**Background**

Schools teach 8051 programming on desks and classroom floors. They need a four-wheel-drive car that pupils assemble, program over USB and repair. The buyer makes electronic teaching kits. It moulds small plastic parts and assembles circuit boards. It will sell 6,000 cars a year, as a cheap product.

**Goals**

- Drive at 0.4 m/s or more until the cells are nearly empty, and turn on the spot.
- Measure the distance to obstacles up to 2 m away, looking 80° to either side.
- Notice a white wall 80 mm from either front corner.
- Follow a black line 20 mm wide on a white floor.
- Run for 90 minutes on one charge.
- Survive running into a wall at full speed.
- Suffer no harm from cells put in backwards.
- Go together with simple hand tools. Wheels come off by hand.

**Constraints**

- Fits a storage crate 300 x 200 x 120 mm inside, ready to run. Mass is at most 750 g.
- Clears 15 mm above the floor.
- Runs at 7.4 V nominal, from removable 18650 cells that fit the schools' chargers.
- Drive units and wheels interchange with the common TT hobby type. It has two 3 mm cross holes 17.5 mm apart, 20.6 mm from the axle, and is 18.8 mm wide. Its shaft is 5.4 mm across, with two flats 3.7 mm apart.
- Signal and motor leads plug onto 0.64 mm square pins at 2.54 mm pitch.
- Metric ISO screws. Indoor use, out of direct sun.
- The maker's largest moulding press closes with 60 tonnes, and it cuts no metal. It wants the moulded work in its own shop.

---

**1. What the wheels must do**

I plan on 630 g, or 6.2 N, which is 1.55 N on each wheel if shared equally. Turning on the spot is the hard case, because every tyre has to scrub sideways. The contacts lie 56.5 mm fore and aft of the middle and 69 mm to the side, so the drive takes 56.5/89.2 = 0.63 of the grip. With a friction of 0.8, that is 0.63 x 0.8 x 1.55 = 0.78 N. On a 33 mm radius it needs 0.026 N m per wheel.

Steered front wheels would scrub less. But at 30° of lock and this wheelbase the turning radius is 113/tan 30° = 196 mm, so the car can't turn on the spot. It steers by running its two sides at different speeds.

**2. Motors nose to tail set the wheelbase**

A TT drive unit has its motor at right angles to the axle. Each motor's rear shaft end lies 55 mm from its axle. With both motors on a side pointing inward, 2 x 55 mm plus a 3 mm gap gives the 113 mm wheelbase.

Pointing the motors outward would allow about 70 mm, and easier turning. The plate would then overhang each axle by 94 mm. With the weight in the middle of the plate, 6.2 x 35/94 = 2.3 N on the tail would lift the nose. By the same sum it takes 6.2 x 59/70 = 5.2 N as built. The cells at the tail lower both figures.

**3. One flat plate carries everything**

A moulded tray of 258 x 150 mm has 387 cm² of projected area. At 300 bar it needs about 118 tonnes, twice what the press has. A metal tray needs work that this maker doesn't do, and insulation under the electronics. I choose 1.6 mm FR4, drilled and routed at a board shop.

- The plate narrows to 105.4 mm between the wheels, which leaves 3.3 mm to each tyre.
- The cells and holder, 1.06 N, sit 65 mm behind the rear mountings. At the weakest place, across the cross-shaped openings, about 73 mm of width is left. Taking that width all along, the sag is 1.06 x 65³/(3 x 20,000 x 25) = 0.2 mm.
- Eight T-shaped tabs of the same laminate drop through slots and clamp the gearmotors from both sides. They need no mould. The gearbox tops bear on the plate and take the car's weight; bolts and tabs take the tilt from the overhung wheels.

**4. Gearmotor: 48:1 in a TT outline**

The 130-size motor turns at 9,600 rpm at 6 V. A reduction of 32/10 x 36/12 x 30/18 x 36/12 = 48 gives 200 rpm, or 0.69 m/s on 66 mm wheels.

The bridge chips drop about 2 V while running. That leaves a free speed of 0.62 m/s at 7.4 V and about 0.5 m/s at 6.4 V. At stall they drop about 2.6 V, so the 0.08 N m stall torque falls to 0.08 x 4.8/6 = 0.064 N m, and at 6.4 V to 0.051 N m. This is still nearly twice the average turning need of 0.026 N m. The rear wheels need more than the average, because the cells at the tail load them more.

- **Layout.** A crown wheel turns the drive through 90°. It shares a 2 mm steel pin with the third wheel. The second wheel runs free on the output shaft, so two axes 12 mm apart hold the whole spur train.
- **Last mesh.** The load is 80/9 = 8.9 N on a 2.1 mm face. With a form factor of 0.3 the tooth stress is 8.9/(2.1 x 0.5 x 0.3) = 28 MPa, against about 60 MPa for acetal. At the rated 0.03 N m it is 11 MPa, against about 25 MPa in fatigue.
- **Materials.** Acetal and nylon alternate along the train. The last and slowest mesh is acetal on acetal, and relies on grease.
- **Bearings.** The shaft runs in plain bores of the ABS halves, each lengthened by a 1.4 mm boss. With the whole car on one wheel, bending where the flats begin is 6.2 x 17.7/10 = 11 MPa. Doubled for the notch, that is 22 of acetal's 60 MPa.

**5. Wheels that a pupil can pull off**

A full press fit on the flats would need a tool. The rim's socket has 0.05 mm of play, and four small ribs close on the flats by 0.07 mm. I estimate 40 N to push it on. The hollow rubber tyre is stretched 2 % over the rim.

**6. Sensors at the nose**

- **Ranger.** An ultrasonic module stands on a micro servo that turns 90° each way. The head's inertia is about 15 g x (18 mm)² = 5 x 10⁻⁶ kg m². Reaching 500° a second in 0.05 s takes under 0.001 N m, against a 0.06 N m rating. Three fixed rangers would look in three directions only, and need two more modules and their leads.
- **Corners.** Two infrared modules are turned 20° outward.
- **Line.** Two more look down under the nose, 41 mm apart, so both see white when a 20 mm line is centred.

**7. Controller over the cells**

The cells stand 20.4 mm above the plate, and the controller's rear edge overhangs the front one by 3 mm. Posts of 30 mm let that cell slide out, and leave room for leads underneath. The 8051, the two L293D bridges and the display register sit in sockets, so pupils can replace them.

A resettable fuse and two back-to-back transistors guard the supply, and the small power switch works those transistors. A 2 A converter makes 5 V for a worst load of 0.8 A. The USB cable feeds only the serial converter, so the computer keeps its port while the car is switched off and on.

**How the pieces are made**

- **Gearbox halves, rims, straps, gears and shafts:** injection moulded. At 24,000 a year each, one cavity with a 30 s cycle runs about 200 hours. The gearbox halves open straight along the axle, so they need no slides. The strap needs two.
- **Tyres:** pressed natural rubber with drawn tread segments.
- **Plate, tabs and circuit boards:** FR4 from the board shop. The circuit boards are populated in house.
- **Bought:** motors, gear pins, servo, ranger, voltmeter, cells and holder, brass posts, screws, nuts, cable ties, connectors and the electronic components.

**Order of assembly**

1. Build each gearmotor upward from its base: pin, crown wheel, second wheel, motor with pinion, third wheel, output shaft, lid, two screws, their nuts from below, strap, cable tie. Grease the train before the lid goes on, and solder the leads to the motor before the tie. The maker does this step, so pupils get finished gearmotors.
2. Fit the posts, servo, line modules and cell holder to the plate.
3. Drop in the tabs and bolt the gearmotors between them. The plate keeps each upper nut from turning.
4. Fit the obstacle modules, voltmeter and pan head, then the controller.
5. Plug in the leads. Motor leads go through a hole in the plate and under the cable ties. The ranger's ribbon has a loop of slack for panning.
6. Push the wheels on. Put in the front cell first, then the rear one.

**Check against the brief**

- **Speed:** to be tested. The free speed at 6.4 V is about 0.5 m/s, which leaves a fifth for drag.
- **Turn on the spot:** to be tested. The torque at 6.4 V is nearly twice the average need, but the rear wheels carry more than their share. Their need must be worked out from the centre of mass.
- **Ranging:** the pan is met at 90° each way, against 80°. The 2 m reach is to be tested.
- **Wall at 80 mm:** to be tested.
- **Line following:** to be tested. The lamps end 22.5 mm above the floor, so room light can reach them, and the trimmers must be set on the floor in use. If that isn't enough, longer posts must lower the modules.
- **Running time:** met on an estimated 0.9 A, 2.2/0.9 = 2.4 hours against 1.5.
- **Wall impact:** to be tested. The line modules reach 2.5 mm beyond the plate and hit first. This is a weak spot of my layout, and stays open: they must move back behind the plate's edge before release.
- **Reversed cells:** blocked by the transistors, to be tested.
- **Crate:** met, at about 261 x 164 x 102 mm over the lead loops, in 300 x 200 x 120 mm.
- **Mass:** met, about 630 g of the 750 g allowed.
- **Floor clearance:** met, 20 mm under the tab feet where 15 mm is asked.
- **Supply:** 7.4 V is met. The protected cells are 67.5 mm long, so their fit in the schools' chargers is to be tested. The buyer must say which chargers these are.
- **TT fit and pin pitch:** met for the drive unit, with holes 17.5 mm apart and 20.6 mm from the axle, 18.8 mm width, and a 5.4 mm shaft with flats 3.7 mm apart. The 0.64 mm pins at 2.54 mm are met too. The rim's fit on other TT shafts isn't shown: its socket narrows to 5.29 mm, and must be widened for a parallel 5.4 mm shaft.
- **Metric ISO screws:** met. Tapping screws of 2.2 mm would close the gearboxes without nuts, but their thread isn't metric ISO. I use M2 x 16 screws, with nuts sunk in the gearbox bases.
- **USB programming:** to be tested. The USB socket and serial converter aren't in the model yet.
- **Hand tools and hand-fitted wheels:** the tools are met with screwdrivers, a 2 mm hexagon key and small spanners. The wheel force is to be tested.
- **Moulding in house:** met for the plastic parts. The rim, at 23 cm², needs about 7 tonnes. The rubber tyres need a heated press, which the maker has yet to confirm.
- **Cost:** not costed. Parts, moulds and labour must be priced before release.

One danger remains. In a long stall each bridge channel turns up to 0.6 x 2.6 = 1.6 W into heat, and one stalled wheel won't open the fuse. Only the chip's own thermal cut-out protects it, and by then the chip can burn a pupil's finger. No car should go to a school until a thermistor under each bridge chip switches its motors off well below that heat, whatever program is running. Driving and turning warm the chips too, so tests must show that it trips with one wheel stalled, but not during 90 minutes of ordinary driving and turning. This need is missed so far. The trip temperature and the circuit that holds the bridge chips' enable inputs low have still to be worked out, and the model doesn't have the thermistor cut-out yet.

design.py (build123d, millimetres) builds the pieces and their assembly, and ends with product, the parts list, where each made piece names the folder of its shop programs. Its other words: bodies: what moves as one, the first standing still; joins: how the copies of a body hold; joints: a tree, each at 0 in the pose drawn; flexible: thin and springy; couples: gears, screws, belts and cables; rolls: how it runs on the floor; cables: drawn only; order: each copy with the way it comes from, and how far; show: about six seconds of the product at work; along: threaded on before the wire is fixed; yearly: how many are made in a year; spec: the ratings, loads, sizes and flows of such a product; drives: what moves each axis. Part 1 of 2:

FILE: design.py
"""Four-wheel skid-steered teaching car with an 8051 controller. The nose points to -y, the car's left is +x."""

import math

from build123d import *


# ---------------------------------------------------------------- sizes
LAMINATE = 1.6
PITCH = 2.54  # pin headers and chips
M3_HOLE, M2_HOLE = 3.2, 2.2
ROUTER_R = 0.5  # inside corners of routed laminate

# Axes
AXLE_Z = 33
AXLES_Y = (-54, 59)
WHEEL_X = 69
MOTOR_X = 40.4
PAN_Y = -87

# Tyre
TYRE_R, TYRE_W, TYRE_WALL = AXLE_Z, 26, 2.6
SHOULDER_R, SHOULDER_Z, SIDEWALL_R = 32.3, 9.2, 28.8
TREAD_DEPTH, GROOVE_W = 0.8, 1.0
RING_GROOVE_Z = 2.4
ZIGZAGS, SIPES = 60, 36
ZIGZAG = [(0, 2.4), (2.2, 5.2), (0.6, 7.0), (2.4, 9.0), (2.4, 14)]  # round the tyre, across it
BEAD_GRIP = 0.55

# Rim
RIM_R, RIM_BAND_R, RIM_INNER_R, RIM_DRAFT = 26, 27, 24.2, 0.2
SPOKES, SPOKE_TIP_W, SPOKE_ROOT_R, SPOKE_FILLET = 5, 6.6, 9.8, 5
SPOKE_BACK, SPOKE_FACE, SPOKE_SKIN = 4, 11, 1.8
DISH_R, DISH_FLOOR, EDGE_BLEND = 8.2, 7, 0.5
LEDGE_R, LEDGE_Z, LIP_BLEND = 23.1, 6.5, 1
HUB_R, HUB_END, HUB_CORE = 4.2, -17.6, 3.4
HUB_PLAY, RIB_GRIP, RIB_R, RIB_LEAD = 0.05, 0.07, 0.3, 1  # only four ribs on the flats grip, so that a hand fits and pulls the wheel

# Gearbox: x runs from the axle to the motor, z along the axle toward the wheel
BOX_H, BOX_W, BOX_WALL, BOX_CORNER = 23.4, 18.8, 1.4, 3.5
BOX_NOSE, BOX_END, NECK_END, NECK_W = -BOX_H / 2, 27.5, 38, 17.4
BOX_FLOOR = BOX_W / 2 - BOX_WALL
DRAFT = 0.8
BOLT_X, BOLT_PITCH = 20.6, 17.5  # the usual TT gearmotor fixing; the plate keeps the upper nut from turning
CASE_SCREW_X, CASE_SCREW_Y, CASE_SCREW_SEAT = 24.3, 5.8, 7.2
CASE_NUT_SEAT, CASE_NUT_W = 6.8, 4.1  # the nuts are sunk in the base, clear of the motor tab
PEG_AT, PEG_D = 8.7, 1.5
NOSE_TAB = (5, 5, 1.3)
LUG_X, LUG_L, LUG_W, LUG_H = 30.5, 4, 4, 1.5
STRAP_W, STRAP_T, STRAP_START, LATCH_PLAY = 14, 0.9, 27.9, 0.3
STRAP_INNER, STRAP_BEND, STRAP_DRAFT = NECK_W / 2 + 0.02, 1.2, 0.6
TIE_X, TIE_W, TIE_T = 47.8, 2.5, 1

# Gear train, 32/10 x 36/12 x 30/18 x 36/12 = 48:1, greased before the box is closed
MODULE, PRESSURE_ANGLE, THINNING = 0.5, 20, 0.06
PINION, CROWN, CROWN_PINION, SECOND, SECOND_PINION, THIRD, THIRD_PINION, OUTPUT = 10, 32, 12, 36, 18, 30, 12, 36
# Shift, tip and root in modules, by tooth count. The spur teeth are long, so that 1.2 pairs stay in mesh with all running play taken up.
TOOTH_FORMS = {PINION: (0, 1, 1.25), CROWN_PINION: (0.3, 1.3, 1.25), SECOND: (-0.3, 1, 1.55), SECOND_PINION: (0, 1.2, 1.45), THIRD: (0, 1.2, 1.45)}
PIN_X = MODULE * (OUTPUT + THIRD_PINION) / 2
PIN_D, PIN_L = 2, 18
PIN_PLAY, RUNNING = 0.15, 0.2  # on the ground pin; between two mouldings
END_PLAY = 0.1
CROWN_HUB, CROWN_BACK, CROWN_ROOT, CROWN_TIP, CROWN_COLLAR, CROWN_TOP = -6.9, -4.35, -3.15, -2.05, -1.75, 1.0
CROWN_INNER_R, CROWN_OUTER_R, CROWN_COLLAR_D = 7.8, 9, 7.4
SECOND_BACK, SECOND_FACE, SECOND_TOP = -1.55, 0.8, 5.0
THIRD_BACK, THIRD_FACE, THIRD_TOP = 3.3, 5.0, 7.6
OUTPUT_BACK, OUTPUT_FACE = 5.3, 7.4
GEAR_HUB_D, OUTPUT_HUB_D = 4.4, 7.6
HUB_RIBS, HUB_RIB_T, HUB_RIB_R, GATE_R = 3, 1.2, 4.2, 3.5  # the gate is on the end of a rib, outside the thrust face
CROWN_THRUST = CROWN_TOP + 0.6  # a short hub keeps the third wheel's gate 0.7 off the crown wheel's pinion
COLLAR_R, BOSS_H = (3.2, 4.6), 1.4
PINION_X, PINION_L, PINION_GRIP = 19, 4.5, 0.05
SHAFT_D, SHAFT_FLATS, SHAFT_L, FLAT_L, SHAFT_CORE = 5.4, 3.7, 37, 7.6, 1.9  # the usual TT wheel shaft
SHAFT_DRAFT, JOURNAL_D = 0.6, 5.45  # it swells from each end to its gear, through SHAFT_D where the flats begin; the bores on it follow

# 130-size motor
MOTOR_D, MOTOR_FLATS, CAN_L, MOTOR_L = 20, 15, 20, 25
MOTOR_NOSE_D, MOTOR_TAIL_D, MOTOR_SHAFT_D, MOTOR_SHAFT_L = 6, 10, 2, 9.5
KNURL_D, KNURL_L, KNURL_RIDGES = 2.1, 5.5, 12
TAG_Y, TAG_BACK, TAG_REACH = 8, 23, 10

# Chassis plate
PLATE_Z = AXLE_Z + BOX_H / 2
DECK = PLATE_Z + LAMINATE
PLATE_X, WAIST_X, PLATE_Y, NOSE_X = 75, 52.7, 129, 25
HORN_Y, ARCH_Y, ARC_MID = 104, 93.4, (50, 120.6)
WING_X, WING_Y = 74, (-16, 22.5)
CROSS_X, CROSS_LONG, CROSS_WIDE, CROSS_ARM = 23.8, 20, 16, 6.5
CABLE_HOLE_Y, CABLE_HOLE_D = 35.5, 11
CABLE_SLOT_Y, LINE_HOLE_Y = -27, 12
NOSE_ROW_Y, NOSE_ROW_PITCH = -122.3, 6.9
END_HOLES = [(70.5, 99), (60.5, 107.5), (50.3, 115.6)]
PAIRED_HOLES = [(30, -103.7), (45, -95.3), (50, -89), (49.5, -68.5), (34.3, -67.5), (13.2, -44.1), (48, -5.3), (50, 9.3),
                (69.7, 10), (63.5, 3.5), (69.7, -3), (35.2, -11.4), (37.4, 79), (31, 48)]
SINGLE_HOLES = [(0, -98, 3.5), (0, -68.7, 3.2), (-19.3, -73.8, 4), (-21.5, -67.8, 3.2), (27, -68.7, 3.2), (-30.5, -61.5, 3.2),
                (18.7, -35.5, 3.5), (-28, -20, 3.2), (-22.7, -10, 3.2)]
SMALL_HOLES = [(14.5, -73), (14.5, -40.4)]
PLATED_HOLES = [(-2 * NOSE_ROW_PITCH, NOSE_ROW_Y), (2 * NOSE_ROW_PITCH, NOSE_ROW_Y), (0, -98), (0, -68.7), (-35.2, -11.4), (35.2, -11.4)]
LAND_D = 5.4  # the tinned ring round a plated hole
SLANT_SLOT = [(50, -100), (54.5, -100), (34.5, -120.3), (30, -120.3)]

# Motor tab
TAB_W, TAB_HEAD_W, TAB_HEAD_H, TAB_FOOT = 9, 13, 4, 13
TAB_SLOT, TAB_PLAY = 9.6, 0.3

# Posts and what they carry
LONG_POST, SHORT_POST = 30, 10
POSTS = [(x, y) for y in (-11, 82.5) for x in (-47, 47)]
OBSTACLE_AT, OBSTACLE_AIM, OBSTACLE_SIZE = (43.5, -88.5), 20, (15, 18)
OBSTACLE_EYE_X, OBSTACLE_EYE_Y, OBSTACLE_HEADER_Y = 4.2, -3.8, 6.6
LINE_X, LINE_W, LINE_FRONT, LINE_BACK = 3 * NOSE_ROW_PITCH, 14, -9, 9
LINE_EYE_X, LINE_EYE_Y, LINE_HEADER_Y, LINE_EYE_LEGS = 3.4, -6.3, 6.6, 2
METER_AT, METER_HOLES, METER_BOARD, METER_DISPLAY = (-45.5, 102), 27, 1.2, (22.5, 14, 8)
HOLDER_Y, HOLDER_SIZE, HOLDER_WALL, HOLDER_FLOOR = 103, (75, 41, 19), 1.4, 2
HOLDER_SCREW_X, BAY_D, RIVET_D = 22, 18.7, 2
CELL_D, CELL_L, CELL_PITCH, CONTACT_T = 18.4, 67.5, 19.6, 0.8  # protected 18650
CELL_Z = HOLDER_FLOOR + CELL_D / 2
SPRING_L = HOLDER_SIZE[0] - 2 * HOLDER_WALL - CELL_L - CONTACT_T
HOLDER_END = Pos(-HOLDER_SIZE[0] / 2 + HOLDER_WALL, 0, CELL_Z) * Rot(Y=90)

# Pan head: a 9 g micro servo, z from the underside of its ears
SERVO_X, SERVO_W, SERVO_BOTTOM, SERVO_TOP = (-5.9, 16.7), 12, -16, 6.6
SERVO_EAR, SERVO_EAR_T, SERVO_HOLES_X = 5, 2.4, (-8.6, 19.4)
TOWER_TOP, SPLINE_D, SPLINE_TOP = 10.9, 4.8, 14.4
HORN_BOTTOM, HORN_TOP, HORN_T, HORN_REACH, HORN_SCREW_X = 11.4, 16.4, 2, 15, 7
ADAPTER_Z = DECK + HORN_TOP
ADAPTER_W, ADAPTER_FRONT, ADAPTER_BACK = 20, -15.5, 19
ADAPTER_HEADER_Y, ADAPTER_SOCKET_Y, ADAPTER_HOLE_Y = 7, -13.2, 14.8
RANGER_SIZE, CAN_D, CAN_PITCH, CAN_H = (45, 20, 1.4), 16, 26, 12  # HC-SR04
SOCKET_H = 8.5

# Controller: its parts are placed from the car's centre
BOARD_W, BOARD_FRONT, BOARD_BACK = 102, -23.5, 87
BOARD_Z = DECK + LONG_POST
BOARD_TOP = BOARD_Z + LAMINATE
BOARD_SLOT = (27, -14, 29, 3.6)
MCU_AT = (-13.8, 38)
BRIDGES_AT = [(36.5, 16.5), (36.5, 42.5)]
REGISTER_AT = (20.4, 16.5)
DISPLAY_AT, DISPLAY_SIZE = (-25.6, -4.2), (30.2, 14.2, 7.2)  # 0.36 inch digits
BUZZER_AT, BUZZER_D, BUZZER_H = (-2.5, -4.4), 12, 9.5
KEYS_AT = [(25.7, 54.6 + 9 * k) for k in range(4)] + [(-36.8, 67.5)]
SWITCH_AT = (-36.5, 57)
TRIMMERS_AT, TRIMMER_SIZE = [(-23 + 9.7 * k, 83.6) for k in range(5)], (6.6, 7, 4.6)  # 3362P, legs on 5.08 x 2.54
TERMINALS_AT = [(-46.2, 60), (-46.2, 68.6)]
TERMINAL_PITCH = 3.5
HEADER_BASE, PIN_W, PIN_H, PLUG_L = 2.5, 0.64, 6, 14
ANGLE_RISE, ANGLE_REACH, PIN_FOOT = 4, 1.5, 1.7
CONTACT_W = PIN_W - 0.03  # a spring contact closes on its pin
DIP_SOCKET_H, DIP_LIFT, DIP_BODY_H = 4, 0.8, 3.6
# place, turn, pins along, pins across
HEADERS = {"port": ((6.6, MCU_AT[1]), 90, 20, 2), "enable": ((27.2, 44.2), 90, 4, 2), "option": ((39.9, 80.5), 90, 3, 2),
           "motor": ((45.7, 29.5), 90, 14, 1), "patch": ((45.7, 58), 90, 3, 1), "servo": ((-40.8, 39), 90, 3, 1),
           "sensor": ((26, -8), 0, 12, 1), "ranger": ((-1, -18), 0, 4, 1),
           "remote": ((-35.5, 39), 90, 2, 1), "display": ((-14, 7.6), 90, 2, 1)}
JUMPED_ROWS = {"port": [*range(8), *range(13, 17)], "enable": range(4), "option": range(2)}
WIRE_D = 1.3

ON_FLOOR = (Align.CENTER, Align.CENTER, Align.MIN)
HANGING = (Align.CENTER, Align.CENTER, Align.MAX)


def polar(r, degrees):
    return r * math.cos(math.radians(degrees)), r * math.sin(math.radians(degrees))


def both_sides(points):
    return [(side * x, y) for x, y in points for side in (-1, 1)]


def drives():
    """Side and axle of each drive: front right, front left, rear right, rear left."""
    return [(side, y) for y in AXLES_Y for side in (-1, 1)]


def shaft_r(z):
    """The output shaft's radius, z from its middle toward its gear."""
    return SHAFT_D / 2 + (z + SHAFT_L / 2 - FLAT_L) * math.tan(math.radians(SHAFT_DRAFT))


def tab_y(axle):
    return axle - math.copysign(BOLT_X, axle)


# ---------------------------------------------------------------- laminate pieces
def make_chassis_plate():
    tab_x = (BOX_W + LAMINATE) / 2
    with BuildPart() as plate:
        with BuildSketch() as outline:
            with BuildLine():
                for end, wing in zip((-1, 1), WING_Y):
                    Line((0, end * PLATE_Y), (NOSE_X, end * PLATE_Y))
                    ThreePointArc((NOSE_X, end * PLATE_Y), (ARC_MID[0], end * ARC_MID[1]), (PLATE_X, end * HORN_Y))
                    Polyline((PLATE_X, end * HORN_Y), (PLATE_X, end * ARCH_Y), (WAIST_X, end * ARCH_Y), (WAIST_X, wing), (WING_X, wing))
                Line((WING_X, WING_Y[0]), (WING_X, WING_Y[1]))
                mirror(about=Plane.YZ)
            make_face()
            # Slots for the motor tabs; the outer ones open to the edge
            for side, axle in drives():
                with Locations((side * (MOTOR_X - tab_x), tab_y(axle))):
                    Rectangle(LAMINATE + TAB_PLAY, TAB_SLOT, mode=Mode.SUBTRACT)
                with Locations((side * (MOTOR_X + tab_x + 2), tab_y(axle))):
                    Rectangle(LAMINATE + TAB_PLAY + 4, TAB_SLOT, mode=Mode.SUBTRACT)
                with Locations((side * CROSS_X, axle)):
                    Rectangle(CROSS_ARM, CROSS_LONG, mode=Mode.SUBTRACT)
                    Rectangle(CROSS_WIDE, CROSS_ARM, mode=Mode.SUBTRACT)
            for x, y, w, h in [(0, -115.2, 48, 3.6), (0, -56, 4, 16), (-16.2, PAN_Y, 4, 12.5), (0, CABLE_SLOT_Y, 24, 3.4),
                               (sum(SERVO_X) / 2, PAN_Y, 23.2, 12.6)]:  # the last is the micro servo's opening
                with Locations((x, y)):
                    Rectangle(w, h, mode=Mode.SUBTRACT)
            Polygon(*SLANT_SLOT[::-1], align=None, mode=Mode.SUBTRACT)
            Polygon(*[(-x, y) for x, y in SLANT_SLOT], align=None, mode=Mode.SUBTRACT)
            fillet([v for v in outline.vertices() if abs(v.Y) < PLATE_Y - 1], ROUTER_R)
        extrude(amount=LAMINATE)
        holes = both_sides(PAIRED_HOLES + [OBSTACLE_AT] + [(x, end * y) for x, y in END_HOLES for end in (-1, 1)]) + POSTS
        holes += [(k * NOSE_ROW_PITCH, NOSE_ROW_Y) for k in range(-3, 4)]
        holes += both_sides([(HOLDER_SCREW_X, HOLDER_Y)])
        small = both_sides(SMALL_HOLES) + [(x, PAN_Y) for x in SERVO_HOLES_X]
        small += [(METER_AT[0], METER_AT[1] + end * METER_HOLES / 2) for end in (-1, 1)]
        with BuildSketch():
            with Locations(*holes):
                Circle(M3_HOLE / 2)
            with Locations(*small):
                Circle(M2_HOLE / 2)
            with Locations((0, -CABLE_HOLE_Y), (0, LINE_HOLE_Y), (0, CABLE_HOLE_Y)):
                Circle(CABLE_HOLE_D / 2)
            for x, y, d in SINGLE_HOLES:
                with Locations((x, y)):
                    Circle(d / 2)
        extrude(amount=LAMINATE, mode=Mode.SUBTRACT)
    return plate.part


def make_motor_tab():
    """Its origin is on the gearmotor's centre line; the head rests on the plate."""
    seat, top, bevel = DECK - AXLE_Z, DECK - AXLE_Z + TAB_HEAD_H, 2
    half = [(TAB_W / 2, -TAB_FOOT), (TAB_W / 2, seat), (TAB_HEAD_W / 2, seat), (TAB_HEAD_W / 2, top - bevel), (TAB_HEAD_W / 2 - bevel, top)]
    with BuildPart() as tab:
        with BuildSketch() as outline:
            Polygon(*half, *[(-x, y) for x, y in half[::-1]], align=None)
            fillet(outline.vertices().group_by(Axis.Y)[0], 1)
            with Locations((-TAB_W / 2, seat), (TAB_W / 2, seat)):  # reliefs let the head sit flat
                Circle(ROUTER_R + 0.1, mode=Mode.SUBTRACT)
            with GridLocations(0, BOLT_PITCH, 1, 2):
                Circle(M3_HOLE / 2, mode=Mode.SUBTRACT)
        extrude(amount=LAMINATE)
    return tab.part


def circuit_board(width, front, back, holes, slot=None):
    with BuildPart() as board:
        with BuildSketch():
            with Locations((0, (front + back) / 2)):
                RectangleRounded(width, back - front, ROUTER_R)
            for x, y, d in holes:
                with Locations((x, y)):
                    Circle(d / 2, mode=Mode.SUBTRACT)
            if slot:
                with Locations(slot[:2]):
                    SlotOverall(*slot[2:], mode=Mode.SUBTRACT)
        extrude(amount=LAMINATE)
    return board.part


def make_controller_board():
    return circuit_board(BOARD_W, BOARD_FRONT, BOARD_BACK, [(x, y, M3_HOLE) for x, y in POSTS], BOARD_SLOT)


def make_ranger_adapter():
    holes = [(0, 0, 4.6), (0, ADAPTER_HOLE_Y, M3_HOLE), (-HORN_SCREW_X, 0, M2_HOLE), (HORN_SCREW_X, 0, M2_HOLE)]
    return circuit_board(ADAPTER_W, ADAPTER_FRONT, ADAPTER_BACK, holes)


def make_obstacle_board():
    return circuit_board(OBSTACLE_SIZE[0], -OBSTACLE_SIZE[1] / 2, OBSTACLE_SIZE[1] / 2, [(0, 0, M3_HOLE)])


def make_line_board():
    return circuit_board(LINE_W, LINE_FRONT, LINE_BACK, [(0, 0, M3_HOLE)])


# ---------------------------------------------------------------- wheel
def make_tyre():
    side, bead, inside = TYRE_W / 2, RIM_R - BEAD_GRIP, TYRE_W / 2 - TYRE_WALL
    floor_r, floor_shoulder = TYRE_R - TREAD_DEPTH, SHOULDER_R - TREAD_DEPTH
    with BuildPart() as under_tread:
        with BuildSketch(Plane.XZ):
            with BuildLine():
                ThreePointArc((floor_shoulder, -SHOULDER_Z), (floor_r, 0), (floor_shoulder, SHOULDER_Z))
                Polyline((floor_shoulder, SHOULDER_Z), (SIDEWALL_R, side + 2), (0, side + 2), (0, -side - 2), (SIDEWALL_R, -side - 2), (floor_shoulder, -SHOULDER_Z))
            make_face()
        revolve(axis=Axis.Z, revolution_arc=360)
    tread = Plane(origin=(-RIM_R, 0, 0), x_dir=(0, -1, 0), z_dir=(-1, 0, 0))
    grooves = []
    for path, count in [(ZIGZAG, ZIGZAGS), ([(-t, -z) for t, z in ZIGZAG], ZIGZAGS), ([(-1.5, -RING_GROOVE_Z), (1.5, RING_GROOVE_Z)], SIPES)]:
        with BuildPart() as groove:
            with BuildSketch(tread):
                Polygon(*[(t + GROOVE_W / 2, z) for t, z in path], *[(t - GROOVE_W / 2, z) for t, z in path[::-1]], align=None)
            extrude(amount=TYRE_R - RIM_R + 1, dir=(-1, 0, 0))
            add(under_tread.part, mode=Mode.SUBTRACT)
        grooves += [Rot(Z=360 * (k + 0.1) / count) * groove.part for k in range(count)]
    with BuildPart() as tyre:
        with BuildSketch(Plane.XZ):
            with BuildLine():
                ThreePointArc((SHOULDER_R, -SHOULDER_Z), (TYRE_R, 0), (SHOULDER_R, SHOULDER_Z))
                for way in (-1, 1):
                    TangentArc((SIDEWALL_R, way * side), (SHOULDER_R, way * SHOULDER_Z), tangent=(1, -way * 0.1))
                    Polyline((SIDEWALL_R, way * side), (bead, way * side), (bead, way * inside), (SIDEWALL_R - 0.3, way * inside), (TYRE_R - TYRE_WALL - 0.4, way * (inside - 2)), (TYRE_R - TYRE_WALL, 0))
            make_face()
            with Locations((TYRE_R, -RING_GROOVE_Z), (TYRE_R, RING_GROOVE_Z)):
                Rectangle(2 * TREAD_DEPTH + 0.3, GROOVE_W, mode=Mode.SUBTRACT)
        revolve(axis=Axis.Z)
        add(grooves, mode=Mode.SUBTRACT)
    return tyre.part


def make_rim():
    side, band = TYRE_W / 2, TYRE_W / 2 - TYRE_WALL - 0.05
    tip = RIM_INNER_R + 1
    socket = MOTOR_X + SHAFT_L / 2 - WHEEL_X
    with BuildPart(mode=Mode.PRIVATE) as socket_pin:
        with Locations((0, 0, HUB_END)):
            Cone((SHAFT_D + HUB_PLAY) / 2, shaft_r(-SHAFT_L / 2) + HUB_PLAY / 2, socket - HUB_END, align=ON_FLOOR)
        Box(2 * SHAFT_D, SHAFT_FLATS + HUB_PLAY, 2 * TYRE_W, mode=Mode.INTERSECT)
    with BuildPart() as rim:
        # Five spokes, cored from behind
        with BuildSketch(Plane.XY.offset(SPOKE_BACK)) as star:
            corners = []
            for k in range(SPOKES):
                turn, half = 360 * k / SPOKES, math.degrees(SPOKE_TIP_W / 2 / tip)
                corners += [polar(tip, turn - half), polar(tip, turn + half), polar(SPOKE_ROOT_R, turn + 180 / SPOKES)]
            Polygon(*corners, align=None)
            fillet([v for v in star.vertices() if math.hypot(v.X, v.Y) < SPOKE_ROOT_R + 1], SPOKE_FILLET)
        extrude(amount=SPOKE_FACE - SPOKE_BACK, taper=1)
        with Locations((0, 0, DISH_FLOOR)):
            Cone(DISH_R - 0.7, DISH_R, SPOKE_FACE - DISH_FLOOR, align=ON_FLOOR, mode=Mode.SUBTRACT)
        fillet(rim.edges().group_by(Axis.Z)[-1], EDGE_BLEND)
        with BuildSketch(Plane.XY.offset(SPOKE_BACK)):
            with PolarLocations(0, SPOKES):
                Polygon((10.6, -3.8), (22.8, -2.1), (22.8, 2.1), (10.6, 3.8), align=None)
        extrude(amount=SPOKE_FACE - SPOKE_SKIN - SPOKE_BACK, taper=1, mode=Mode.SUBTRACT)
        with Locations((0, 0, SPOKE_BACK)):
            Cone(DISH_R + 1.3, DISH_R + 1.2, DISH_FLOOR - SPOKE_SKIN - SPOKE_BACK, align=ON_FLOOR, mode=Mode.SUBTRACT)
        # Barrel with the band that parts the tyre's beads, a ledge behind its rolled lip, and the hub
        with BuildSketch(Plane.XZ) as section:
            Polygon((RIM_INNER_R + RIM_DRAFT, -side), (RIM_R - 0.4, -side), (RIM_R, -side + 0.4), (RIM_R, -band), (RIM_BAND_R - RIM_DRAFT, -band), (RIM_BAND_R, 0),
                    (RIM_BAND_R - RIM_DRAFT, band), (RIM_R, band), (RIM_R, side - 0.4), (RIM_R - 0.4, side), (RIM_INNER_R + RIM_DRAFT, side),
                    (RIM_INNER_R - RIM_DRAFT / 2, LEDGE_Z), (LEDGE_R + RIM_DRAFT, LEDGE_Z), (LEDGE_R, SPOKE_BACK), (RIM_INNER_R - RIM_DRAFT, SPOKE_BACK), align=None)
            fillet(section.vertices().group_by(Axis.Y)[-1].sort_by(Axis.X)[0], LIP_BLEND)
            Polygon((0, HUB_END), (HUB_R, HUB_END), (HUB_R + RIM_DRAFT + 0.05, DISH_FLOOR - 1), (0, DISH_FLOOR - 1), align=None)
        revolve(axis=Axis.Z)
        # Socket for the two flats of the shaft, with its lead-in
        add(socket_pin.part, mode=Mode.SUBTRACT)
        chamfer(rim.faces().sort_by(Axis.Z)[0].inner_wires()[0].edges(), 0.3)
        with Locations((0, 0, HUB_END + 0.5 + RIB_LEAD)):
            with GridLocations(SHAFT_D / 3, SHAFT_FLATS - RIB_GRIP + 2 * RIB_R, 2, 2):
                Cylinder(RIB_R, socket - HUB_END, align=ON_FLOOR)
                Cone(RIB_R / 2, RIB_R, RIB_LEAD, align=HANGING)
        with Locations((0, 0, socket)):  # the socket's pin runs on and cores the hub, narrowing to its tip
            Cone(HUB_CORE / 2, HUB_CORE / 2 - 0.25, DISH_FLOOR - SPOKE_SKIN - socket, align=ON_FLOOR, mode=Mode.SUBTRACT)
    return rim.part


# ---------------------------------------------------------------- gearmotor
def teeth(count, turn=0.0):
    """Involute teeth; turn is in pitches."""
    pitch_r = MODULE * count / 2
    shift, tip, depth = TOOTH_FORMS[count]
    base_r, tip_r, root_r = pitch_r * math.cos(math.radians(PRESSURE_ANGLE)), pitch_r + tip * MODULE, pitch_r - depth * MODULE
    thickness = MODULE * (math.pi / 2 + 2 * shift * math.tan(math.radians(PRESSURE_ANGLE))) - THINNING
    start_r = max(base_r, root_r + 0.1)

    def involute(r):
        angle = math.acos(min(1, base_r / r))
        return math.tan(angle) - angle

    def half(r):
        return math.degrees(thickness / (2 * pitch_r) + involute(pitch_r) - involute(max(r, start_r)))

    with BuildSketch(mode=Mode.PRIVATE) as wheel:
        with BuildLine():
            for k in range(count):
                middle = 360 * (k + turn) / count
                for way in (-1, 1):
                    root, *flank = [polar(r, middle + way * half(r)) for r in (root_r, start_r, (start_r + tip_r) / 2, tip_r)]
                    Line(root, flank[0])
                    ThreePointArc(*flank)
                Line(polar(tip_r, middle - half(tip_r)), polar(tip_r, middle + half(tip_r)))
                Line(polar(root_r, middle + half(root_r)), polar(root_r, middle + 360 / count - half(root_r)))
        make_face()
    return wheel.sketch


def toothed(count, bottom, top, turn=0.0):
    with BuildPart(mode=Mode.PRIVATE) as wheel:
        extrude(Pos(Z=bottom) * teeth(count, turn), amount=top - bottom, dir=(0, 0, 1))
    return wheel.part


def ribbed_hub(bottom, top):
    with BuildPart(mode=Mode.PRIVATE) as hub:
        with BuildSketch(Plane.XY.offset(bottom)):
            Circle(GEAR_HUB_D / 2)
            with PolarLocations(HUB_RIB_R / 2, HUB_RIBS):
                SlotOverall(HUB_RIB_R, HUB_RIB_T)
        extrude(amount=top - bottom)
    return hub.part


def make_motor_pinion():
    with BuildPart() as pinion:
        add(toothed(PINION, 0, PINION_L))
        Hole((MOTOR_SHAFT_D - PINION_GRIP) / 2)
        chamfer(pinion.edges().filter_by(GeomType.CIRCLE).sort_by(SortBy.LENGTH)[-2:], 0.15)
    return pinion.part


def make_crown_wheel():
    with BuildPart(mode=Mode.PRIVATE) as tooth:
        for r, root, tip in ((CROWN_INNER_R, 0.56, 0.23), (CROWN_OUTER_R - 0.05, 0.76, 0.13)):
            with BuildSketch(Plane.YZ.offset(r)):
                Polygon((-root, CROWN_ROOT), (root, CROWN_ROOT), (tip, CROWN_TIP), (-tip, CROWN_TIP), align=None)
        loft(ruled=True)
    with BuildPart() as crown:
        add(ribbed_hub(CROWN_HUB, CROWN_BACK))
        for d, bottom, top in ((2 * CROWN_OUTER_R, CROWN_BACK, CROWN_ROOT), (CROWN_COLLAR_D, CROWN_ROOT, CROWN_COLLAR), (GEAR_HUB_D, CROWN_COLLAR, CROWN_THRUST)):
            with Locations((0, 0, bottom)):
                Cylinder(d / 2, top - bottom, align=ON_FLOOR)
        with PolarLocations(0, CROWN, start_angle=180 / CROWN):
            add(tooth.part)
        add(toothed(CROWN_PINION, CROWN_COLLAR, CROWN_TOP, 0.5))
        Hole((PIN_D + PIN_PLAY) / 2)
    return crown.part


def make_second_wheel():
    with BuildPart() as wheel:
        add(toothed(SECOND, SECOND_BACK, SECOND_FACE))
        add(toothed(SECOND_PINION, SECOND_FACE, SECOND_TOP))
        with Locations((0, 0, SECOND_BACK)):
            Cone(shaft_r(SECOND_BACK) + RUNNING / 2, shaft_r(SECOND_TOP) + RUNNING / 2, SECOND_TOP - SECOND_BACK, align=ON_FLOOR, mode=Mode.SUBTRACT)
    return wheel.part


def make_third_wheel():
    with BuildPart() as wheel:
        add(ribbed_hub(CROWN_THRUST + END_PLAY, THIRD_BACK))
        add(toothed(THIRD, THIRD_BACK, THIRD_FACE, 0.5))
        add(toothed(THIRD_PINION, THIRD_FACE, THIRD_TOP, 0.5))
        Hole((PIN_D + PIN_PLAY) / 2)
    return wheel.part


def make_output_shaft():
    end, hub = SHAFT_L / 2, SECOND_TOP + RUNNING
    with BuildPart() as shaft:
        with BuildSketch(Plane.XZ):
            Polygon((0, -end), (shaft_r(-end), -end), (shaft_r(hub), hub), (OUTPUT_HUB_D / 2, hub), (OUTPUT_HUB_D / 2, THIRD_TOP),
                    (shaft_r(-THIRD_TOP), THIRD_TOP), (shaft_r(-end), end), (0, end), align=None)
        revolve(axis=Axis.Z)
        with GridLocations(0, SHAFT_FLATS + 2, 1, 2):
            with Locations((0, 0, end - FLAT_L / 2), (0, 0, FLAT_L / 2 - end)):
                Box(SHAFT_D + 1, 2, FLAT_L, mode=Mode.SUBTRACT)
        ends = shaft.faces().sort_by(Axis.Z)
        chamfer(ends[0].edges() + ends[-1].edges(), 0.3)
        add(toothed(OUTPUT, OUTPUT_BACK, OUTPUT_FACE))
        with Locations(ends[0], ends[-1]):
            Cone(SHAFT_CORE / 2 - 0.18, SHAFT_CORE / 2, end - 1, align=HANGING, mode=Mode.SUBTRACT)
    return shaft.part


def motor_room(length):
    """The seat for the motor in the neck, from the bulkhead on."""
    with BuildPart(mode=Mode.PRIVATE) as room:
        with BuildSketch():
            with Locations((BOX_END - 0.11, 0)):
                Rectangle(length, 2 * MOTOR_D, align=(Align.MIN, Align.CENTER))
        extrude(amount=MOTOR_FLATS / 2 + 0.05, taper=DRAFT)
        Cylinder(MOTOR_D / 2 + 0.05, 200, rotation=(0, 90, 0), mode=Mode.INTERSECT)
    return room.part


def core_pin(d, depth):
    """A drafted hole, d across where it starts."""
    return Solid.make_cone(d / 2, d / 2 - depth * math.tan(math.radians(0.6)), depth)


def gearbox_half():
    """What base and lid share, with the joint face on z = 0."""
    inner = BOX_H / 2 - BOX_WALL
    room = [(BOX_END - BOX_WALL, 3.6), (21.3, 3.6), (17.9, 7.6), (17.9, inner), (-4.6, inner), (-inner, 4.6)]
    with BuildPart(mode=Mode.PRIVATE) as neck:
        with BuildSketch():
            with Locations((BOX_END - 1, 0)):
                Rectangle(NECK_END - BOX_END + 1, 2 * BOX_H, align=(Align.MIN, Align.CENTER))
        extrude(amount=NECK_W / 2, taper=DRAFT)
        Cylinder(BOX_H / 2 - 0.05, 200, rotation=(0, 90, 0), mode=Mode.INTERSECT)
    with BuildPart(mode=Mode.PRIVATE) as gear_room:
        with BuildSketch():
            Polygon(*room, *[(x, -y) for x, y in room[::-1]], align=None)
        extrude(amount=BOX_FLOOR, taper=DRAFT)
        fillet(gear_room.edges().filter_by(lambda edge: edge.center().Z > 1), 0.4)
    with BuildPart(mode=Mode.PRIVATE) as half:
        with BuildSketch() as outline:
            with Locations((BOX_NOSE, 0)):
                Rectangle(BOX_END - BOX_NOSE, BOX_H, align=(Align.MIN, Align.CENTER))
            fillet(outline.vertices().group_by(Axis.X)[0], BOX_CORNER)
        extrude(amount=BOX_W / 2, taper=DRAFT)
        fillet(half.edges().group_by(Axis.Z)[-1], 0.5)
        add(neck.part)
        with BuildSketch():
            with Locations((BOX_NOSE - NOSE_TAB[0] / 2 + 0.5, 0)):
                RectangleRounded(NOSE_TAB[0] + 1, NOSE_TAB[1], 0.8)
            with Locations((BOX_NOSE - NOSE_TAB[0] / 2, 0)):
                Circle(1.2, mode=Mode.SUBTRACT)
        extrude(amount=NOSE_TAB[2])
        with BuildSketch(Plane.XZ):  # the strap's lug, with a ramp toward the motor
            Polygon((LUG_X, NECK_W / 2), (LUG_X + LUG_L, NECK_W / 2), (LUG_X + 1.4, NECK_W / 2 + LUG_H), (LUG_X, NECK_W / 2 + LUG_H), align=None)
        extrude(amount=LUG_W / 2, both=True)
        add([gear_room.part, motor_room(20)], mode=Mode.SUBTRACT)
        with Locations((BOX_END - 1, 0, 0)):
            Cylinder(MOTOR_NOSE_D / 2 + 0.03, 4, rotation=(0, 90, 0), mode=Mode.SUBTRACT)
        with Locations((0, 0, THIRD_TOP + END_PLAY)):
            Cylinder(OUTPUT_HUB_D / 2 + 0.3, BOX_WALL, align=ON_FLOOR)
            with Locations((PIN_X, 0)):
                Cylinder(GEAR_HUB_D / 2 + 0.2, BOX_WALL, align=ON_FLOOR)
        with Locations((PIN_X, 0, BOX_W / 2)):  # locating boss, which closes the pin's seat
            Cone(2.1, 1.9, BOSS_H, align=ON_FLOOR)
        with Locations((0, 0, BOX_W / 2)):  # lengthens the journal; the wheel's hub meets it before the second wheel is pinched
            Cone(HUB_R + RIM_DRAFT, HUB_R, BOSS_H, align=ON_FLOOR)
        Hole((JOURNAL_D + RUNNING) / 2)
        with Locations((PIN_X, 0)):
            Cylinder(PIN_D / 2, PIN_L / 2 + RUNNING, align=ON_FLOOR, mode=Mode.SUBTRACT)
        with Locations((BOLT_X, -BOLT_PITCH / 2), (BOLT_X, BOLT_PITCH / 2)):
            add(core_pin(3.3, BOX_W / 2), mode=Mode.SUBTRACT)
        with Locations(*[(25.2, y) for y in (-9.1, 9.1)]):  # cores the thick corners
            add(core_pin(1.5, CASE_SCREW_SEAT - 1), mode=Mode.SUBTRACT)
    return half.part


def make_gearbox_base():
    with BuildPart() as base:
        add(gearbox_half())
        with Locations((PIN_X, 0, -CROWN_HUB + END_PLAY)):
            Cylinder(GEAR_HUB_D / 2 + 0.2, BOX_WALL, align=ON_FLOOR)
            Cylinder(PIN_D / 2, BOX_WALL, align=ON_FLOOR, mode=Mode.SUBTRACT)
        with BuildSketch(Plane.XY.offset(BOX_FLOOR)):  # a collar carries the second wheel, open only toward the crown wheel
            Circle(COLLAR_R[1])
            Circle(COLLAR_R[0], mode=Mode.SUBTRACT)
            Polygon((0, 0), polar(PIN_X, -50), polar(PIN_X, 50), align=None, mode=Mode.SUBTRACT)
        extrude(amount=-(BOX_FLOOR + SECOND_BACK - END_PLAY), taper=DRAFT)
        with Locations((CASE_SCREW_X - 0.4, 0, CASE_NUT_SEAT - 1)):  # a bridge under the two nuts
            Box(5.2, 2 * CASE_SCREW_Y - 3, 2.4, align=ON_FLOOR)
        with Locations((CASE_SCREW_X, -CASE_SCREW_Y), (CASE_SCREW_X, CASE_SCREW_Y)):
            add(core_pin(2.5, CASE_NUT_SEAT), mode=Mode.SUBTRACT)
        with BuildSketch(Plane.XY.offset(CASE_NUT_SEAT)):
            with Locations((CASE_SCREW_X, -CASE_SCREW_Y), (CASE_SCREW_X, CASE_SCREW_Y)):
                RegularPolygon(CASE_NUT_W / 2, 6, major_radius=False)
        extrude(amount=BOX_W / 2, mode=Mode.SUBTRACT)
        with Locations((-PEG_AT, -PEG_AT), (-PEG_AT, PEG_AT)):
            add(core_pin(PEG_D + 0.1, BOX_FLOOR - 1.5), mode=Mode.SUBTRACT)
    return base.part


def make_gearbox_lid():
    with BuildPart() as lid:
        add(gearbox_half())
        with Locations((CASE_SCREW_X - 0.4, 0, CASE_SCREW_SEAT - 1)):  # a bridge under the two screw heads
            Box(5.2, 2 * CASE_SCREW_Y - 3, 2, align=ON_FLOOR)
        with Locations((CASE_SCREW_X, -CASE_SCREW_Y), (CASE_SCREW_X, CASE_SCREW_Y)):
            add(core_pin(2.5, CASE_SCREW_SEAT), mode=Mode.SUBTRACT)
            with Locations((0, 0, CASE_SCREW_SEAT)):
                Cylinder(2.2, BOX_W / 2, align=ON_FLOOR, mode=Mode.SUBTRACT)
        with Locations((-PEG_AT, -PEG_AT), (-PEG_AT, PEG_AT)):
            Cone(PEG_D / 2 - 0.15, PEG_D / 2, 1.8, align=HANGING)
            with Locations(Pos(Z=BOX_W / 2) * Rot(X=180)):
                add(core_pin(PEG_D + 0.1, BOX_FLOOR - 1.5), mode=Mode.SUBTRACT)
    return lid.part


def make_motor_strap():
    """Its origin is the middle of the motor's end cap, z pointing away from the gearbox."""
    reach, inner = BOX_END + MOTOR_L - STRAP_START, STRAP_INNER
    lean = reach * math.tan(math.radians(STRAP_DRAFT))
    with BuildPart() as strap:
        with BuildSketch(Plane.XZ) as section:
            Polygon((inner + lean + STRAP_T, -reach), (inner + STRAP_T, STRAP_T), (-inner - STRAP_T, STRAP_T), (-inner - lean - STRAP_T, -reach),
                    (-inner - lean, -reach), (-inner, 0), (inner, 0), (inner + lean, -reach), align=None)
            corners = section.vertices().group_by(Axis.Y)
            fillet(corners[1], STRAP_BEND)
            fillet(section.vertices().group_by(Axis.Y)[-1], STRAP_BEND + STRAP_T)
        extrude(amount=STRAP_W, both=True)
        with BuildSketch(Plane.XY.offset(-reach)):
            Rectangle(2 * BOX_W, STRAP_W + lean)
        extrude(amount=reach + STRAP_T, taper=STRAP_DRAFT, mode=Mode.INTERSECT)
        Hole(MOTOR_TAIL_D / 2 + 0.1)
        with Locations((0, 0, LUG_X - LATCH_PLAY - BOX_END - MOTOR_L)):
            Box(2 * BOX_W, LUG_W + 2 * LATCH_PLAY, LUG_L + 2 * LATCH_PLAY, align=ON_FLOOR, mode=Mode.SUBTRACT)
    return strap.part


def motor_section():
    with BuildSketch(mode=Mode.PRIVATE) as section:
        Circle(MOTOR_D / 2)
        Rectangle(MOTOR_FLATS, MOTOR_D, mode=Mode.INTERSECT)
    return section.sketch


def make_motor_can():
    with BuildPart() as can:
        extrude(motor_section(), amount=-CAN_L)
        fillet(can.edges().group_by(Axis.Z)[-1], 0.6)
        Cylinder(MOTOR_NOSE_D / 2, 1.6, align=ON_FLOOR)
        Hole(MOTOR_SHAFT_D / 2 + 0.03)
    return can.part


def make_motor_cap():
    with BuildPart() as cap:
        extrude(Pos(Z=-CAN_L) * motor_section(), amount=CAN_L - MOTOR_L)
        fillet(cap.edges().group_by(Axis.Z)[0], 1)
        with Locations((0, 0, -MOTOR_L)):
            Cylinder(MOTOR_TAIL_D / 2, 2, align=HANGING)
        with Locations((-TAG_REACH, -TAG_Y, -TAG_BACK), (-TAG_REACH, TAG_Y, -TAG_BACK)):  # solder tags
            Box(TAG_REACH - 5, 0.4, 2, align=(Align.MIN, Align.CENTER, Align.CENTER))
        Hole(MOTOR_SHAFT_D / 2 + 0.03)
    return cap.part


def make_motor_shaft():
    with BuildPart() as shaft:
        with Locations((0, 0, MOTOR_SHAFT_L)):
            Cylinder(MOTOR_SHAFT_D / 2, MOTOR_SHAFT_L + MOTOR_L + 2.5, align=HANGING)
        chamfer(shaft.edges().filter_by(GeomType.CIRCLE), 0.2)
        with BuildSketch(Plane.XY.offset(MOTOR_SHAFT_L - KNURL_L)):  # its ridges bite into the pinion
            Polygon(*[polar(KNURL_D / 2 - 0.2 * (k % 2), 180 * k / KNURL_RIDGES) for k in range(2 * KNURL_RIDGES)], align=None)
        extrude(amount=KNURL_L - 0.5)
    return shaft.part


def make_cable_tie():
    """Drawn tight round motor, strap and both leads; x is across the motor, y toward the wheel."""
    strap, leads_at = NECK_W / 2 + STRAP_T + 0.09, TAG_REACH + 0.2
    half = [(TAG_Y + 0.9, -leads_at), (MOTOR_D / 2, -2), (MOTOR_D / 2, 3), (STRAP_W / 2 + 0.1, strap)]
    with BuildPart() as tie:
        with BuildSketch():
            loop = Polygon(*half, *[(-x, y) for x, y in half[::-1]], align=None)
            offset(amount=TIE_T)
            add(loop, mode=Mode.SUBTRACT)
        extrude(amount=TIE_W / 2, both=True)
        with Locations((0, -leads_at, 0)):
            Box(4.5, 3.6, 4.5, align=(Align.CENTER, Align.MAX, Align.CENTER))
    return tie.part


def make_gear_pin():
    with BuildPart() as pin:
        Cylinder(PIN_D / 2, PIN_L, align=ON_FLOOR)
        chamfer(pin.edges().filter_by(GeomType.CIRCLE), 0.3)
    return pin.part


# ---------------------------------------------------------------- fasteners
def pan_screw(d, length, head_d, head_h, point=0.0):
    with BuildPart() as screw:
        Cylinder(head_d / 2, head_h, align=ON_FLOOR)
        fillet(screw.edges().sort_by(Axis.Z)[-1], 0.58 * head_h)
        Cylinder(d / 2, length, align=HANGING)
        if point:
            chamfer(screw.edges().sort_by(Axis.Z)[0], point)
        for turn in (0, 90):  # cross recess
            with BuildSketch(Plane.XZ.rotated((0, 0, turn))):
                Polygon((-0.28 * head_d, head_h), (-0.08 * head_d, 0.35 * head_h), (0.08 * head_d, 0.35 * head_h), (0.28 * head_d, head_h), align=None)
            extrude(amount=0.06 * head_d, both=True, mode=Mode.SUBTRACT)
    return screw.part


def hexagon(flats, height, bore):
    with BuildPart() as bar:
        with BuildSketch():
            RegularPolygon(flats / 2, 6, major_radius=False)
            Circle(bore / 2, mode=Mode.SUBTRACT)
        extrude(amount=height)
        with BuildSketch(Plane.XZ):
            edge = 0.1 * flats
            Polygon((0, 0), (flats / 2 - 0.05, 0), (flats / 2 + edge, 0.6 * edge), (flats / 2 + edge, height - 0.6 * edge), (flats / 2 - 0.05, height), (0, height), align=None)
        revolve(axis=Axis.Z, mode=Mode.INTERSECT)
    return bar.part


def make_post_screw():
    return pan_screw(3, 6, 5.6, 2.4, 0.35)


def make_motor_bolt():
    return pan_screw(3, 28, 5.6, 2.4, 0.35)


def make_small_screw():
    return pan_screw(2, 6, 4, 1.6, 0.24)


def make_case_screw():
    return pan_screw(2, 16, 4, 1.6, 0.24)


def make_holder_screw():
    with BuildPart() as screw:
        Cone(1.5, 3.36, 1.86, align=HANGING)
        Cylinder(1.5, 8, align=HANGING)
        with BuildSketch():
            RegularPolygon(1, 6, major_radius=False)
        extrude(amount=-1.2, mode=Mode.SUBTRACT)
    return screw.part


def make_lock_nut():
    with BuildPart() as nut:
        add(hexagon(5.5, 2.4, 3))
        with Locations((0, 0, 2.4)):
            Cone(2.6, 2.2, 1.6, align=ON_FLOOR)
        Hole(1.5)
    return nut.part


def make_small_nut():
    return hexagon(4, 1.6, 2)


def make_long_post():
    with BuildPart() as post:
        add(hexagon(5, LONG_POST, 3))
        with Locations((0, 0, LONG_POST / 2)):
            Cylinder(2, LONG_POST - 16)
    return post.part


def make_short_post():
    return hexagon(5, SHORT_POST, 3)


def make_meter_post():
    return hexagon(3.5, SHORT_POST, 2)


# ---------------------------------------------------------------- pan head
def make_servo_case():
    middle, length = sum(SERVO_X) / 2, SERVO_X[1] - SERVO_X[0]
    with BuildPart() as case:
        with BuildSketch(Plane.XY.offset(SERVO_BOTTOM)):
            with Locations((middle, 0)):
                RectangleRounded(length, SERVO_W, 0.8)
        extrude(amount=SERVO_TOP - SERVO_BOTTOM)
        for z in (SERVO_BOTTOM + 4, SERVO_EAR_T + 0.6):  # seams of the three case parts
            with BuildSketch(Plane.XY.offset(z)):
                with Locations((middle, 0)):
                    Rectangle(length + 1, SERVO_W + 1)
                    RectangleRounded(length - 0.4, SERVO_W - 0.4, 0.6, mode=Mode.SUBTRACT)
            extrude(amount=0.25, mode=Mode.SUBTRACT)
        with BuildSketch():
            with Locations((middle, 0)):
                RectangleRounded(length + 2 * SERVO_EAR, SERVO_W, 0.8)
            for x, way in zip(SERVO_HOLES_X, (-1, 1)):
                with Locations((x, 0)):
                    Circle(M2_HOLE / 2, mode=Mode.SUBTRACT)
                with Locations((x + way * 1.5, 0)):
                    Rectangle(3, 1.1, mode=Mode.SUBTRACT)
        extrude(amount=SERVO_EAR_T)
        with BuildSketch(Plane.XY.offset(SERVO_TOP)):
            Circle(5.7)
            with Locations((4, 0)):
                SlotOverall(9.6, 5.4)
        extrude(amount=TOWER_TOP - SERVO_TOP)
        with Locations((0, 0, TOWER_TOP)):
            Hole(SPLINE_D / 2 + 0.05, depth=5)
        with Locations((middle, 0, SERVO_BOTTOM)):
            with GridLocations(length - 3.2, SERVO_W - 3.2, 2, 2):  # sunk heads of the case screws
                Cylinder(1.1, 0.6, align=ON_FLOOR, mode=Mode.SUBTRACT)
    return case.part


def spline():
    with BuildSketch(mode=Mode.PRIVATE) as section:
        Polygon(*[polar(SPLINE_D / 2 - 0.25 * (k % 2), 9 * k) for k in range(40)], align=None)
    return section.sketch


def make_servo_output():
    with BuildPart() as output:
        with Locations((0, 0, HORN_BOTTOM)):
            Cylinder(SPLINE_D / 2, HORN_BOTTOM - TOWER_TOP + 4.95, align=HANGING)
        extrude(Pos(Z=HORN_BOTTOM) * spline(), amount=SPLINE_TOP - HORN_BOTTOM)
        with Locations((0, 0, SPLINE_TOP)):
            Hole(1, depth=5)
    return output.part


def make_servo_horn():
    with BuildPart() as horn:
        with BuildSketch(Plane.XY.offset(HORN_TOP)):
            Polygon(*[(x * HORN_REACH, y) for x, y in ((-1, -2.4), (0, -3.4), (1, -2.4), (1, 2.4), (0, 3.4), (-1, 2.4))], align=None)
            with GridLocations(2 * HORN_REACH, 0, 2, 1):
                Circle(2.4)
            with GridLocations(2 * HORN_SCREW_X, 0, 2, 1):
                Circle(M2_HOLE / 2, mode=Mode.SUBTRACT)
        extrude(amount=-HORN_T)
        with Locations((0, 0, HORN_BOTTOM)):
            Cylinder(3.5, HORN_TOP - HORN_BOTTOM, align=ON_FLOOR)
        extrude(Pos(Z=HORN_BOTTOM) * spline(), amount=SPLINE_TOP - HORN_BOTTOM, mode=Mode.SUBTRACT)
        Hole(M2_HOLE / 2)
    return horn.part


def make_ranger_board():
    """Its origin is the middle of the board's front face, z toward the front, y up."""
    w, h, t = RANGER_SIZE
    with BuildPart() as board:
        Box(w, h, t, align=HANGING)
        with GridLocations(w - 3.6, h - 3.6, 2, 2):
            Hole(0.9)
    return board.part


def make_transducer():
    with BuildPart() as can:
        Cylinder(CAN_D / 2, CAN_H, align=ON_FLOOR)
        fillet(can.edges().sort_by(Axis.Z)[-1], 0.5)
        Cylinder(CAN_D / 2 + 0.3, 1.2, align=ON_FLOOR)
        with Locations((0, 0, CAN_H)):
            Hole(CAN_D / 2 - 1.5, depth=1.2)
    return can.part


def make_transducer_mesh():
    with BuildPart() as mesh:
        Cylinder(CAN_D / 2 - 1.5, 0.6, align=ON_FLOOR)
        with Locations((0, 0, 0.6)):
            with GridLocations(1.3, 0, 9, 1):
                Box(0.5, CAN_D, 0.4, mode=Mode.SUBTRACT)
            with GridLocations(0, 1.3, 1, 9):
                Box(CAN_D, 0.5, 0.4, mode=Mode.SUBTRACT)
    return mesh.part


def make_ranger_crystal():
    with BuildPart() as crystal:
        with BuildSketch():
            SlotOverall(10.6, 4.2)
        extrude(amount=0.6)
        with BuildSketch():
            SlotOverall(9.8, 3.5)
        extrude(amount=3.5)
        fillet(crystal.edges().group_by(Axis.Z)[-1], 0.5)
    return crystal.part


def make_ranger_chip():
    with BuildPart() as chip:
        Box(3.9, 8.7, 1.6, align=HANGING)
        with GridLocations(0, 1.27, 1, 7):
            Box(6, 0.4, 0.5, align=HANGING)
    return chip.part


def make_ranger_pins():
    """A right-angle header on the back of the ranger, its pins pointing down."""
    with BuildPart() as pins:
        Box(4 * PITCH, PITCH, PITCH, align=(Align.CENTER, Align.MIN, Align.MAX))
        with Locations((0, 0, -PITCH / 2)):
            with GridLocations(PITCH, 0, 4, 1):
                Box(PIN_W, PIN_H, PIN_W, align=(Align.CENTER, Align.MAX, Align.CENTER))
    return pins.part


def make_ranger_socket():
    with BuildPart() as socket:
        Box(4 * PITCH + 0.4, PITCH - 0.1, SOCKET_H, align=ON_FLOOR)
        with Locations((0, 0, SOCKET_H)):
            with GridLocations(PITCH, 0, 4, 1):
                Box(CONTACT_W, CONTACT_W, PIN_H + 0.5, align=HANGING, mode=Mode.SUBTRACT)
    return socket.part

# ---------------------------------------------------------------- supply
def contact_rivet():
    """The sunk rivet behind a contact, z from the inside of the holder's end wall."""
    with BuildPart(mode=Mode.PRIVATE) as rivet:
        Cylinder(RIVET_D / 2, HOLDER_WALL, align=HANGING)
        with Locations((0, 0, -HOLDER_WALL)):
            Cone(RIVET_D, RIVET_D / 2, HOLDER_WALL / 2, align=ON_FLOOR)
    return rivet.part


def make_cell_link():
    """The strip that puts the cells in series."""
    with BuildPart() as link:
        with BuildSketch():
            SlotOverall(CELL_PITCH + 7, 7, rotation=90)
            with GridLocations(0, CELL_PITCH, 1, 2):
                Circle(RIVET_D / 2, mode=Mode.SUBTRACT)
        extrude(amount=-0.3)
    return link.part


def make_cell_holder():
    length, width, height = HOLDER_SIZE
    bay = length - 2 * HOLDER_WALL
    with BuildPart() as holder:
        with BuildSketch(Plane.YZ) as end:
            Rectangle(width, height, align=(Align.CENTER, Align.MIN))
            fillet(end.vertices().group_by(Axis.Y)[-1], 3)
        extrude(amount=length / 2, both=True)
        with Locations((0, 0, CELL_Z - 2)):
            Box(bay, width, height, align=ON_FLOOR, mode=Mode.SUBTRACT)
        Box(24, width, CELL_Z + 3.4, align=ON_FLOOR)  # clips that reach over the cells' middle
        with BuildSketch(Plane.YZ):
            with Locations((0, HOLDER_FLOOR + BAY_D / 2)):
                with GridLocations(CELL_PITCH, 0, 2, 1):
                    Circle(BAY_D / 2)
        extrude(amount=bay / 2, both=True, mode=Mode.SUBTRACT)
        with Locations((0, -CELL_PITCH / 2, HOLDER_FLOOR), (0, CELL_PITCH / 2, HOLDER_FLOOR)):
            Box(bay - 8, 12, height, align=ON_FLOOR, mode=Mode.SUBTRACT)
        with Locations((-HOLDER_SCREW_X, 0, HOLDER_FLOOR), (HOLDER_SCREW_X, 0, HOLDER_FLOOR)):
            Cone(1.5, 3.36, 1.86, align=HANGING, mode=Mode.SUBTRACT)
            Cylinder(3.5, height, align=ON_FLOOR, mode=Mode.SUBTRACT)
            Hole(M3_HOLE / 2)
        for turn in (0, 180):
            with Locations(Rot(Z=turn) * HOLDER_END):
                with GridLocations(0, CELL_PITCH, 1, 2):
                    add(contact_rivet(), mode=Mode.SUBTRACT)
        add(HOLDER_END * make_cell_link(), mode=Mode.SUBTRACT)
    return holder.part


def make_cell_contact():
    with BuildPart() as contact:
        Cylinder(4.5, CONTACT_T / 2, align=ON_FLOOR)
        Cylinder(2.5, CONTACT_T, align=ON_FLOOR)
        add(contact_rivet())
    return contact.part


def make_cell_spring():
    """A conical spring on its riveted foot, as the cell presses it; it is 10 long when free."""
    turns, wire, foot_r, tip_r, foot = 3, 0.7, 5.2, 2.2, CONTACT_T / 2
    rise = SPRING_L - foot - wire / 2
    with BuildPart() as spring:
        with BuildLine() as coil:
            Spline(*[(*polar(foot_r + (tip_r - foot_r) * t, 360 * turns * t), foot + rise * t) for t in (k / (12 * turns) for k in range(12 * turns + 1))])
        with BuildSketch(Plane(origin=coil.line @ 0, z_dir=coil.line % 0)):
            Circle(wire / 2)
        sweep(path=coil.line, is_frenet=True)
        Cylinder(foot_r + wire, foot, align=ON_FLOOR)
        add(contact_rivet())
    return spring.part


def make_cell():
    with BuildPart() as cell:
        Cylinder(CELL_D / 2, CELL_L - 1.2, align=ON_FLOOR)
        fillet(cell.edges().filter_by(GeomType.CIRCLE), 0.5)
        Cylinder(3.3, CELL_L, align=ON_FLOOR)
        with Locations((0, 0, CELL_L - 5)):  # the can's crimp, under the plus cap
            Torus(CELL_D / 2 + 0.5, 1, mode=Mode.SUBTRACT)
    return cell.part


def make_meter_board():
    with BuildPart() as board:
        with BuildSketch():
            Rectangle(METER_DISPLAY[0] + 0.5, METER_DISPLAY[1] + 1)
            SlotOverall(METER_HOLES + 5, 5)
            with GridLocations(METER_HOLES, 0, 2, 1):
                Circle(M2_HOLE / 2, mode=Mode.SUBTRACT)
        extrude(amount=METER_BOARD)
    return board.part


def display_block(size):
    with BuildPart() as block:
        Box(size[0], size[1], size[2] - 0.2, align=ON_FLOOR)
        Box(size[0] - 4, size[1], 0.5, align=ON_FLOOR, mode=Mode.SUBTRACT)
    return block.part


def display_mask(size, digits):
    """The dark film on a seven-segment block, with a window for each segment."""
    wide, high, bar, slant = 4.2, 4.2, 0.8, 0.12
    bars = [(0, y, wide - bar - 0.3, bar) for y in (-high, 0, high)] + [(x, y, bar, high - 0.6) for x in (-wide / 2, wide / 2) for y in (-high / 2, high / 2)]
    with BuildPart() as mask:
        with BuildSketch(Plane.XY.offset(size[2])):
            Rectangle(size[0] - 0.4, size[1] - 0.4)
            with GridLocations((size[0] - 0.6) / digits, 0, digits, 1):
                for x, y, w, h in bars:
                    corners = [(x + i * w / 2, y + j * h / 2) for i, j in ((-1, -1), (1, -1), (1, 1), (-1, 1))]
                    Polygon(*[(u + slant * v - 0.3, v) for u, v in corners], align=None, mode=Mode.SUBTRACT)
                with Locations((wide / 2 + 0.5, -high)):
                    Circle(0.4, mode=Mode.SUBTRACT)
        extrude(amount=-0.2)
    return mask.part


def make_meter_display():
    return display_block(METER_DISPLAY)


def make_meter_mask():
    return display_mask(METER_DISPLAY, 3)


# ---------------------------------------------------------------- parts that stand on the boards
def make_display():
    return display_block(DISPLAY_SIZE)


def make_display_mask():
    return display_mask(DISPLAY_SIZE, 4)


def dip_socket(pins, rows):
    length = pins // 2 * PITCH
    with BuildPart() as socket:
        Box(rows + PITCH, length, DIP_SOCKET_H, align=ON_FLOOR)
        with GridLocations(0, length / 2 - 1, 1, 2):
            Box(rows - 3, length / 2 - 3.5, 2 * DIP_SOCKET_H, mode=Mode.SUBTRACT)
        with Locations((0, 0, DIP_SOCKET_H)):
            with GridLocations(rows, PITCH, 2, pins // 2):
                Box(0.27, 0.47, 3, align=HANGING, mode=Mode.SUBTRACT)
    return socket.part


def dip_legs(pins, rows):
    """The lead frame of a dual-in-line chip, z from the top of its socket."""
    middle = DIP_LIFT + DIP_BODY_H / 2
    with BuildPart() as legs:
        with Locations((0, 0, middle)):
            Box(2, (pins // 2 - 1) * PITCH, 0.3)
            with GridLocations(0, PITCH, 1, pins // 2):
                Box(rows + 0.3, 1.4, 0.3)
            with GridLocations(rows, PITCH, 2, pins // 2):
                Box(0.3, 1.4, middle, align=HANGING)
                Box(0.3, 0.5, middle + 2.8, align=HANGING)
    return legs.part


def dip_body(pins, rows):
    width, length = rows - 1.3, pins // 2 * PITCH + (1 if pins > 20 else -0.6)
    with BuildPart() as body:
        with BuildSketch(Plane.XY.offset(DIP_LIFT + DIP_BODY_H / 2)):
            Rectangle(width, length)
        extrude(amount=DIP_BODY_H / 2, both=True, taper=6)
        with Locations((0, -length / 2, DIP_LIFT + DIP_BODY_H)):  # the notch at pin 1
            Cylinder(1.3, 1.6, mode=Mode.SUBTRACT)
        with Locations((0, length / 3, DIP_LIFT + DIP_BODY_H)):  # the ejector's mark
            Hole(width / 8, depth=0.2)
        add(dip_legs(pins, rows), mode=Mode.SUBTRACT)
    return body.part


def make_wide_socket():
    return dip_socket(40, 6 * PITCH)


def make_controller_chip():
    return dip_body(40, 6 * PITCH)


def make_controller_legs():
    return dip_legs(40, 6 * PITCH)


def make_narrow_socket():
    return dip_socket(16, 3 * PITCH)


def make_narrow_chip():
    return dip_body(16, 3 * PITCH)


def make_narrow_legs():
    return dip_legs(16, 3 * PITCH)
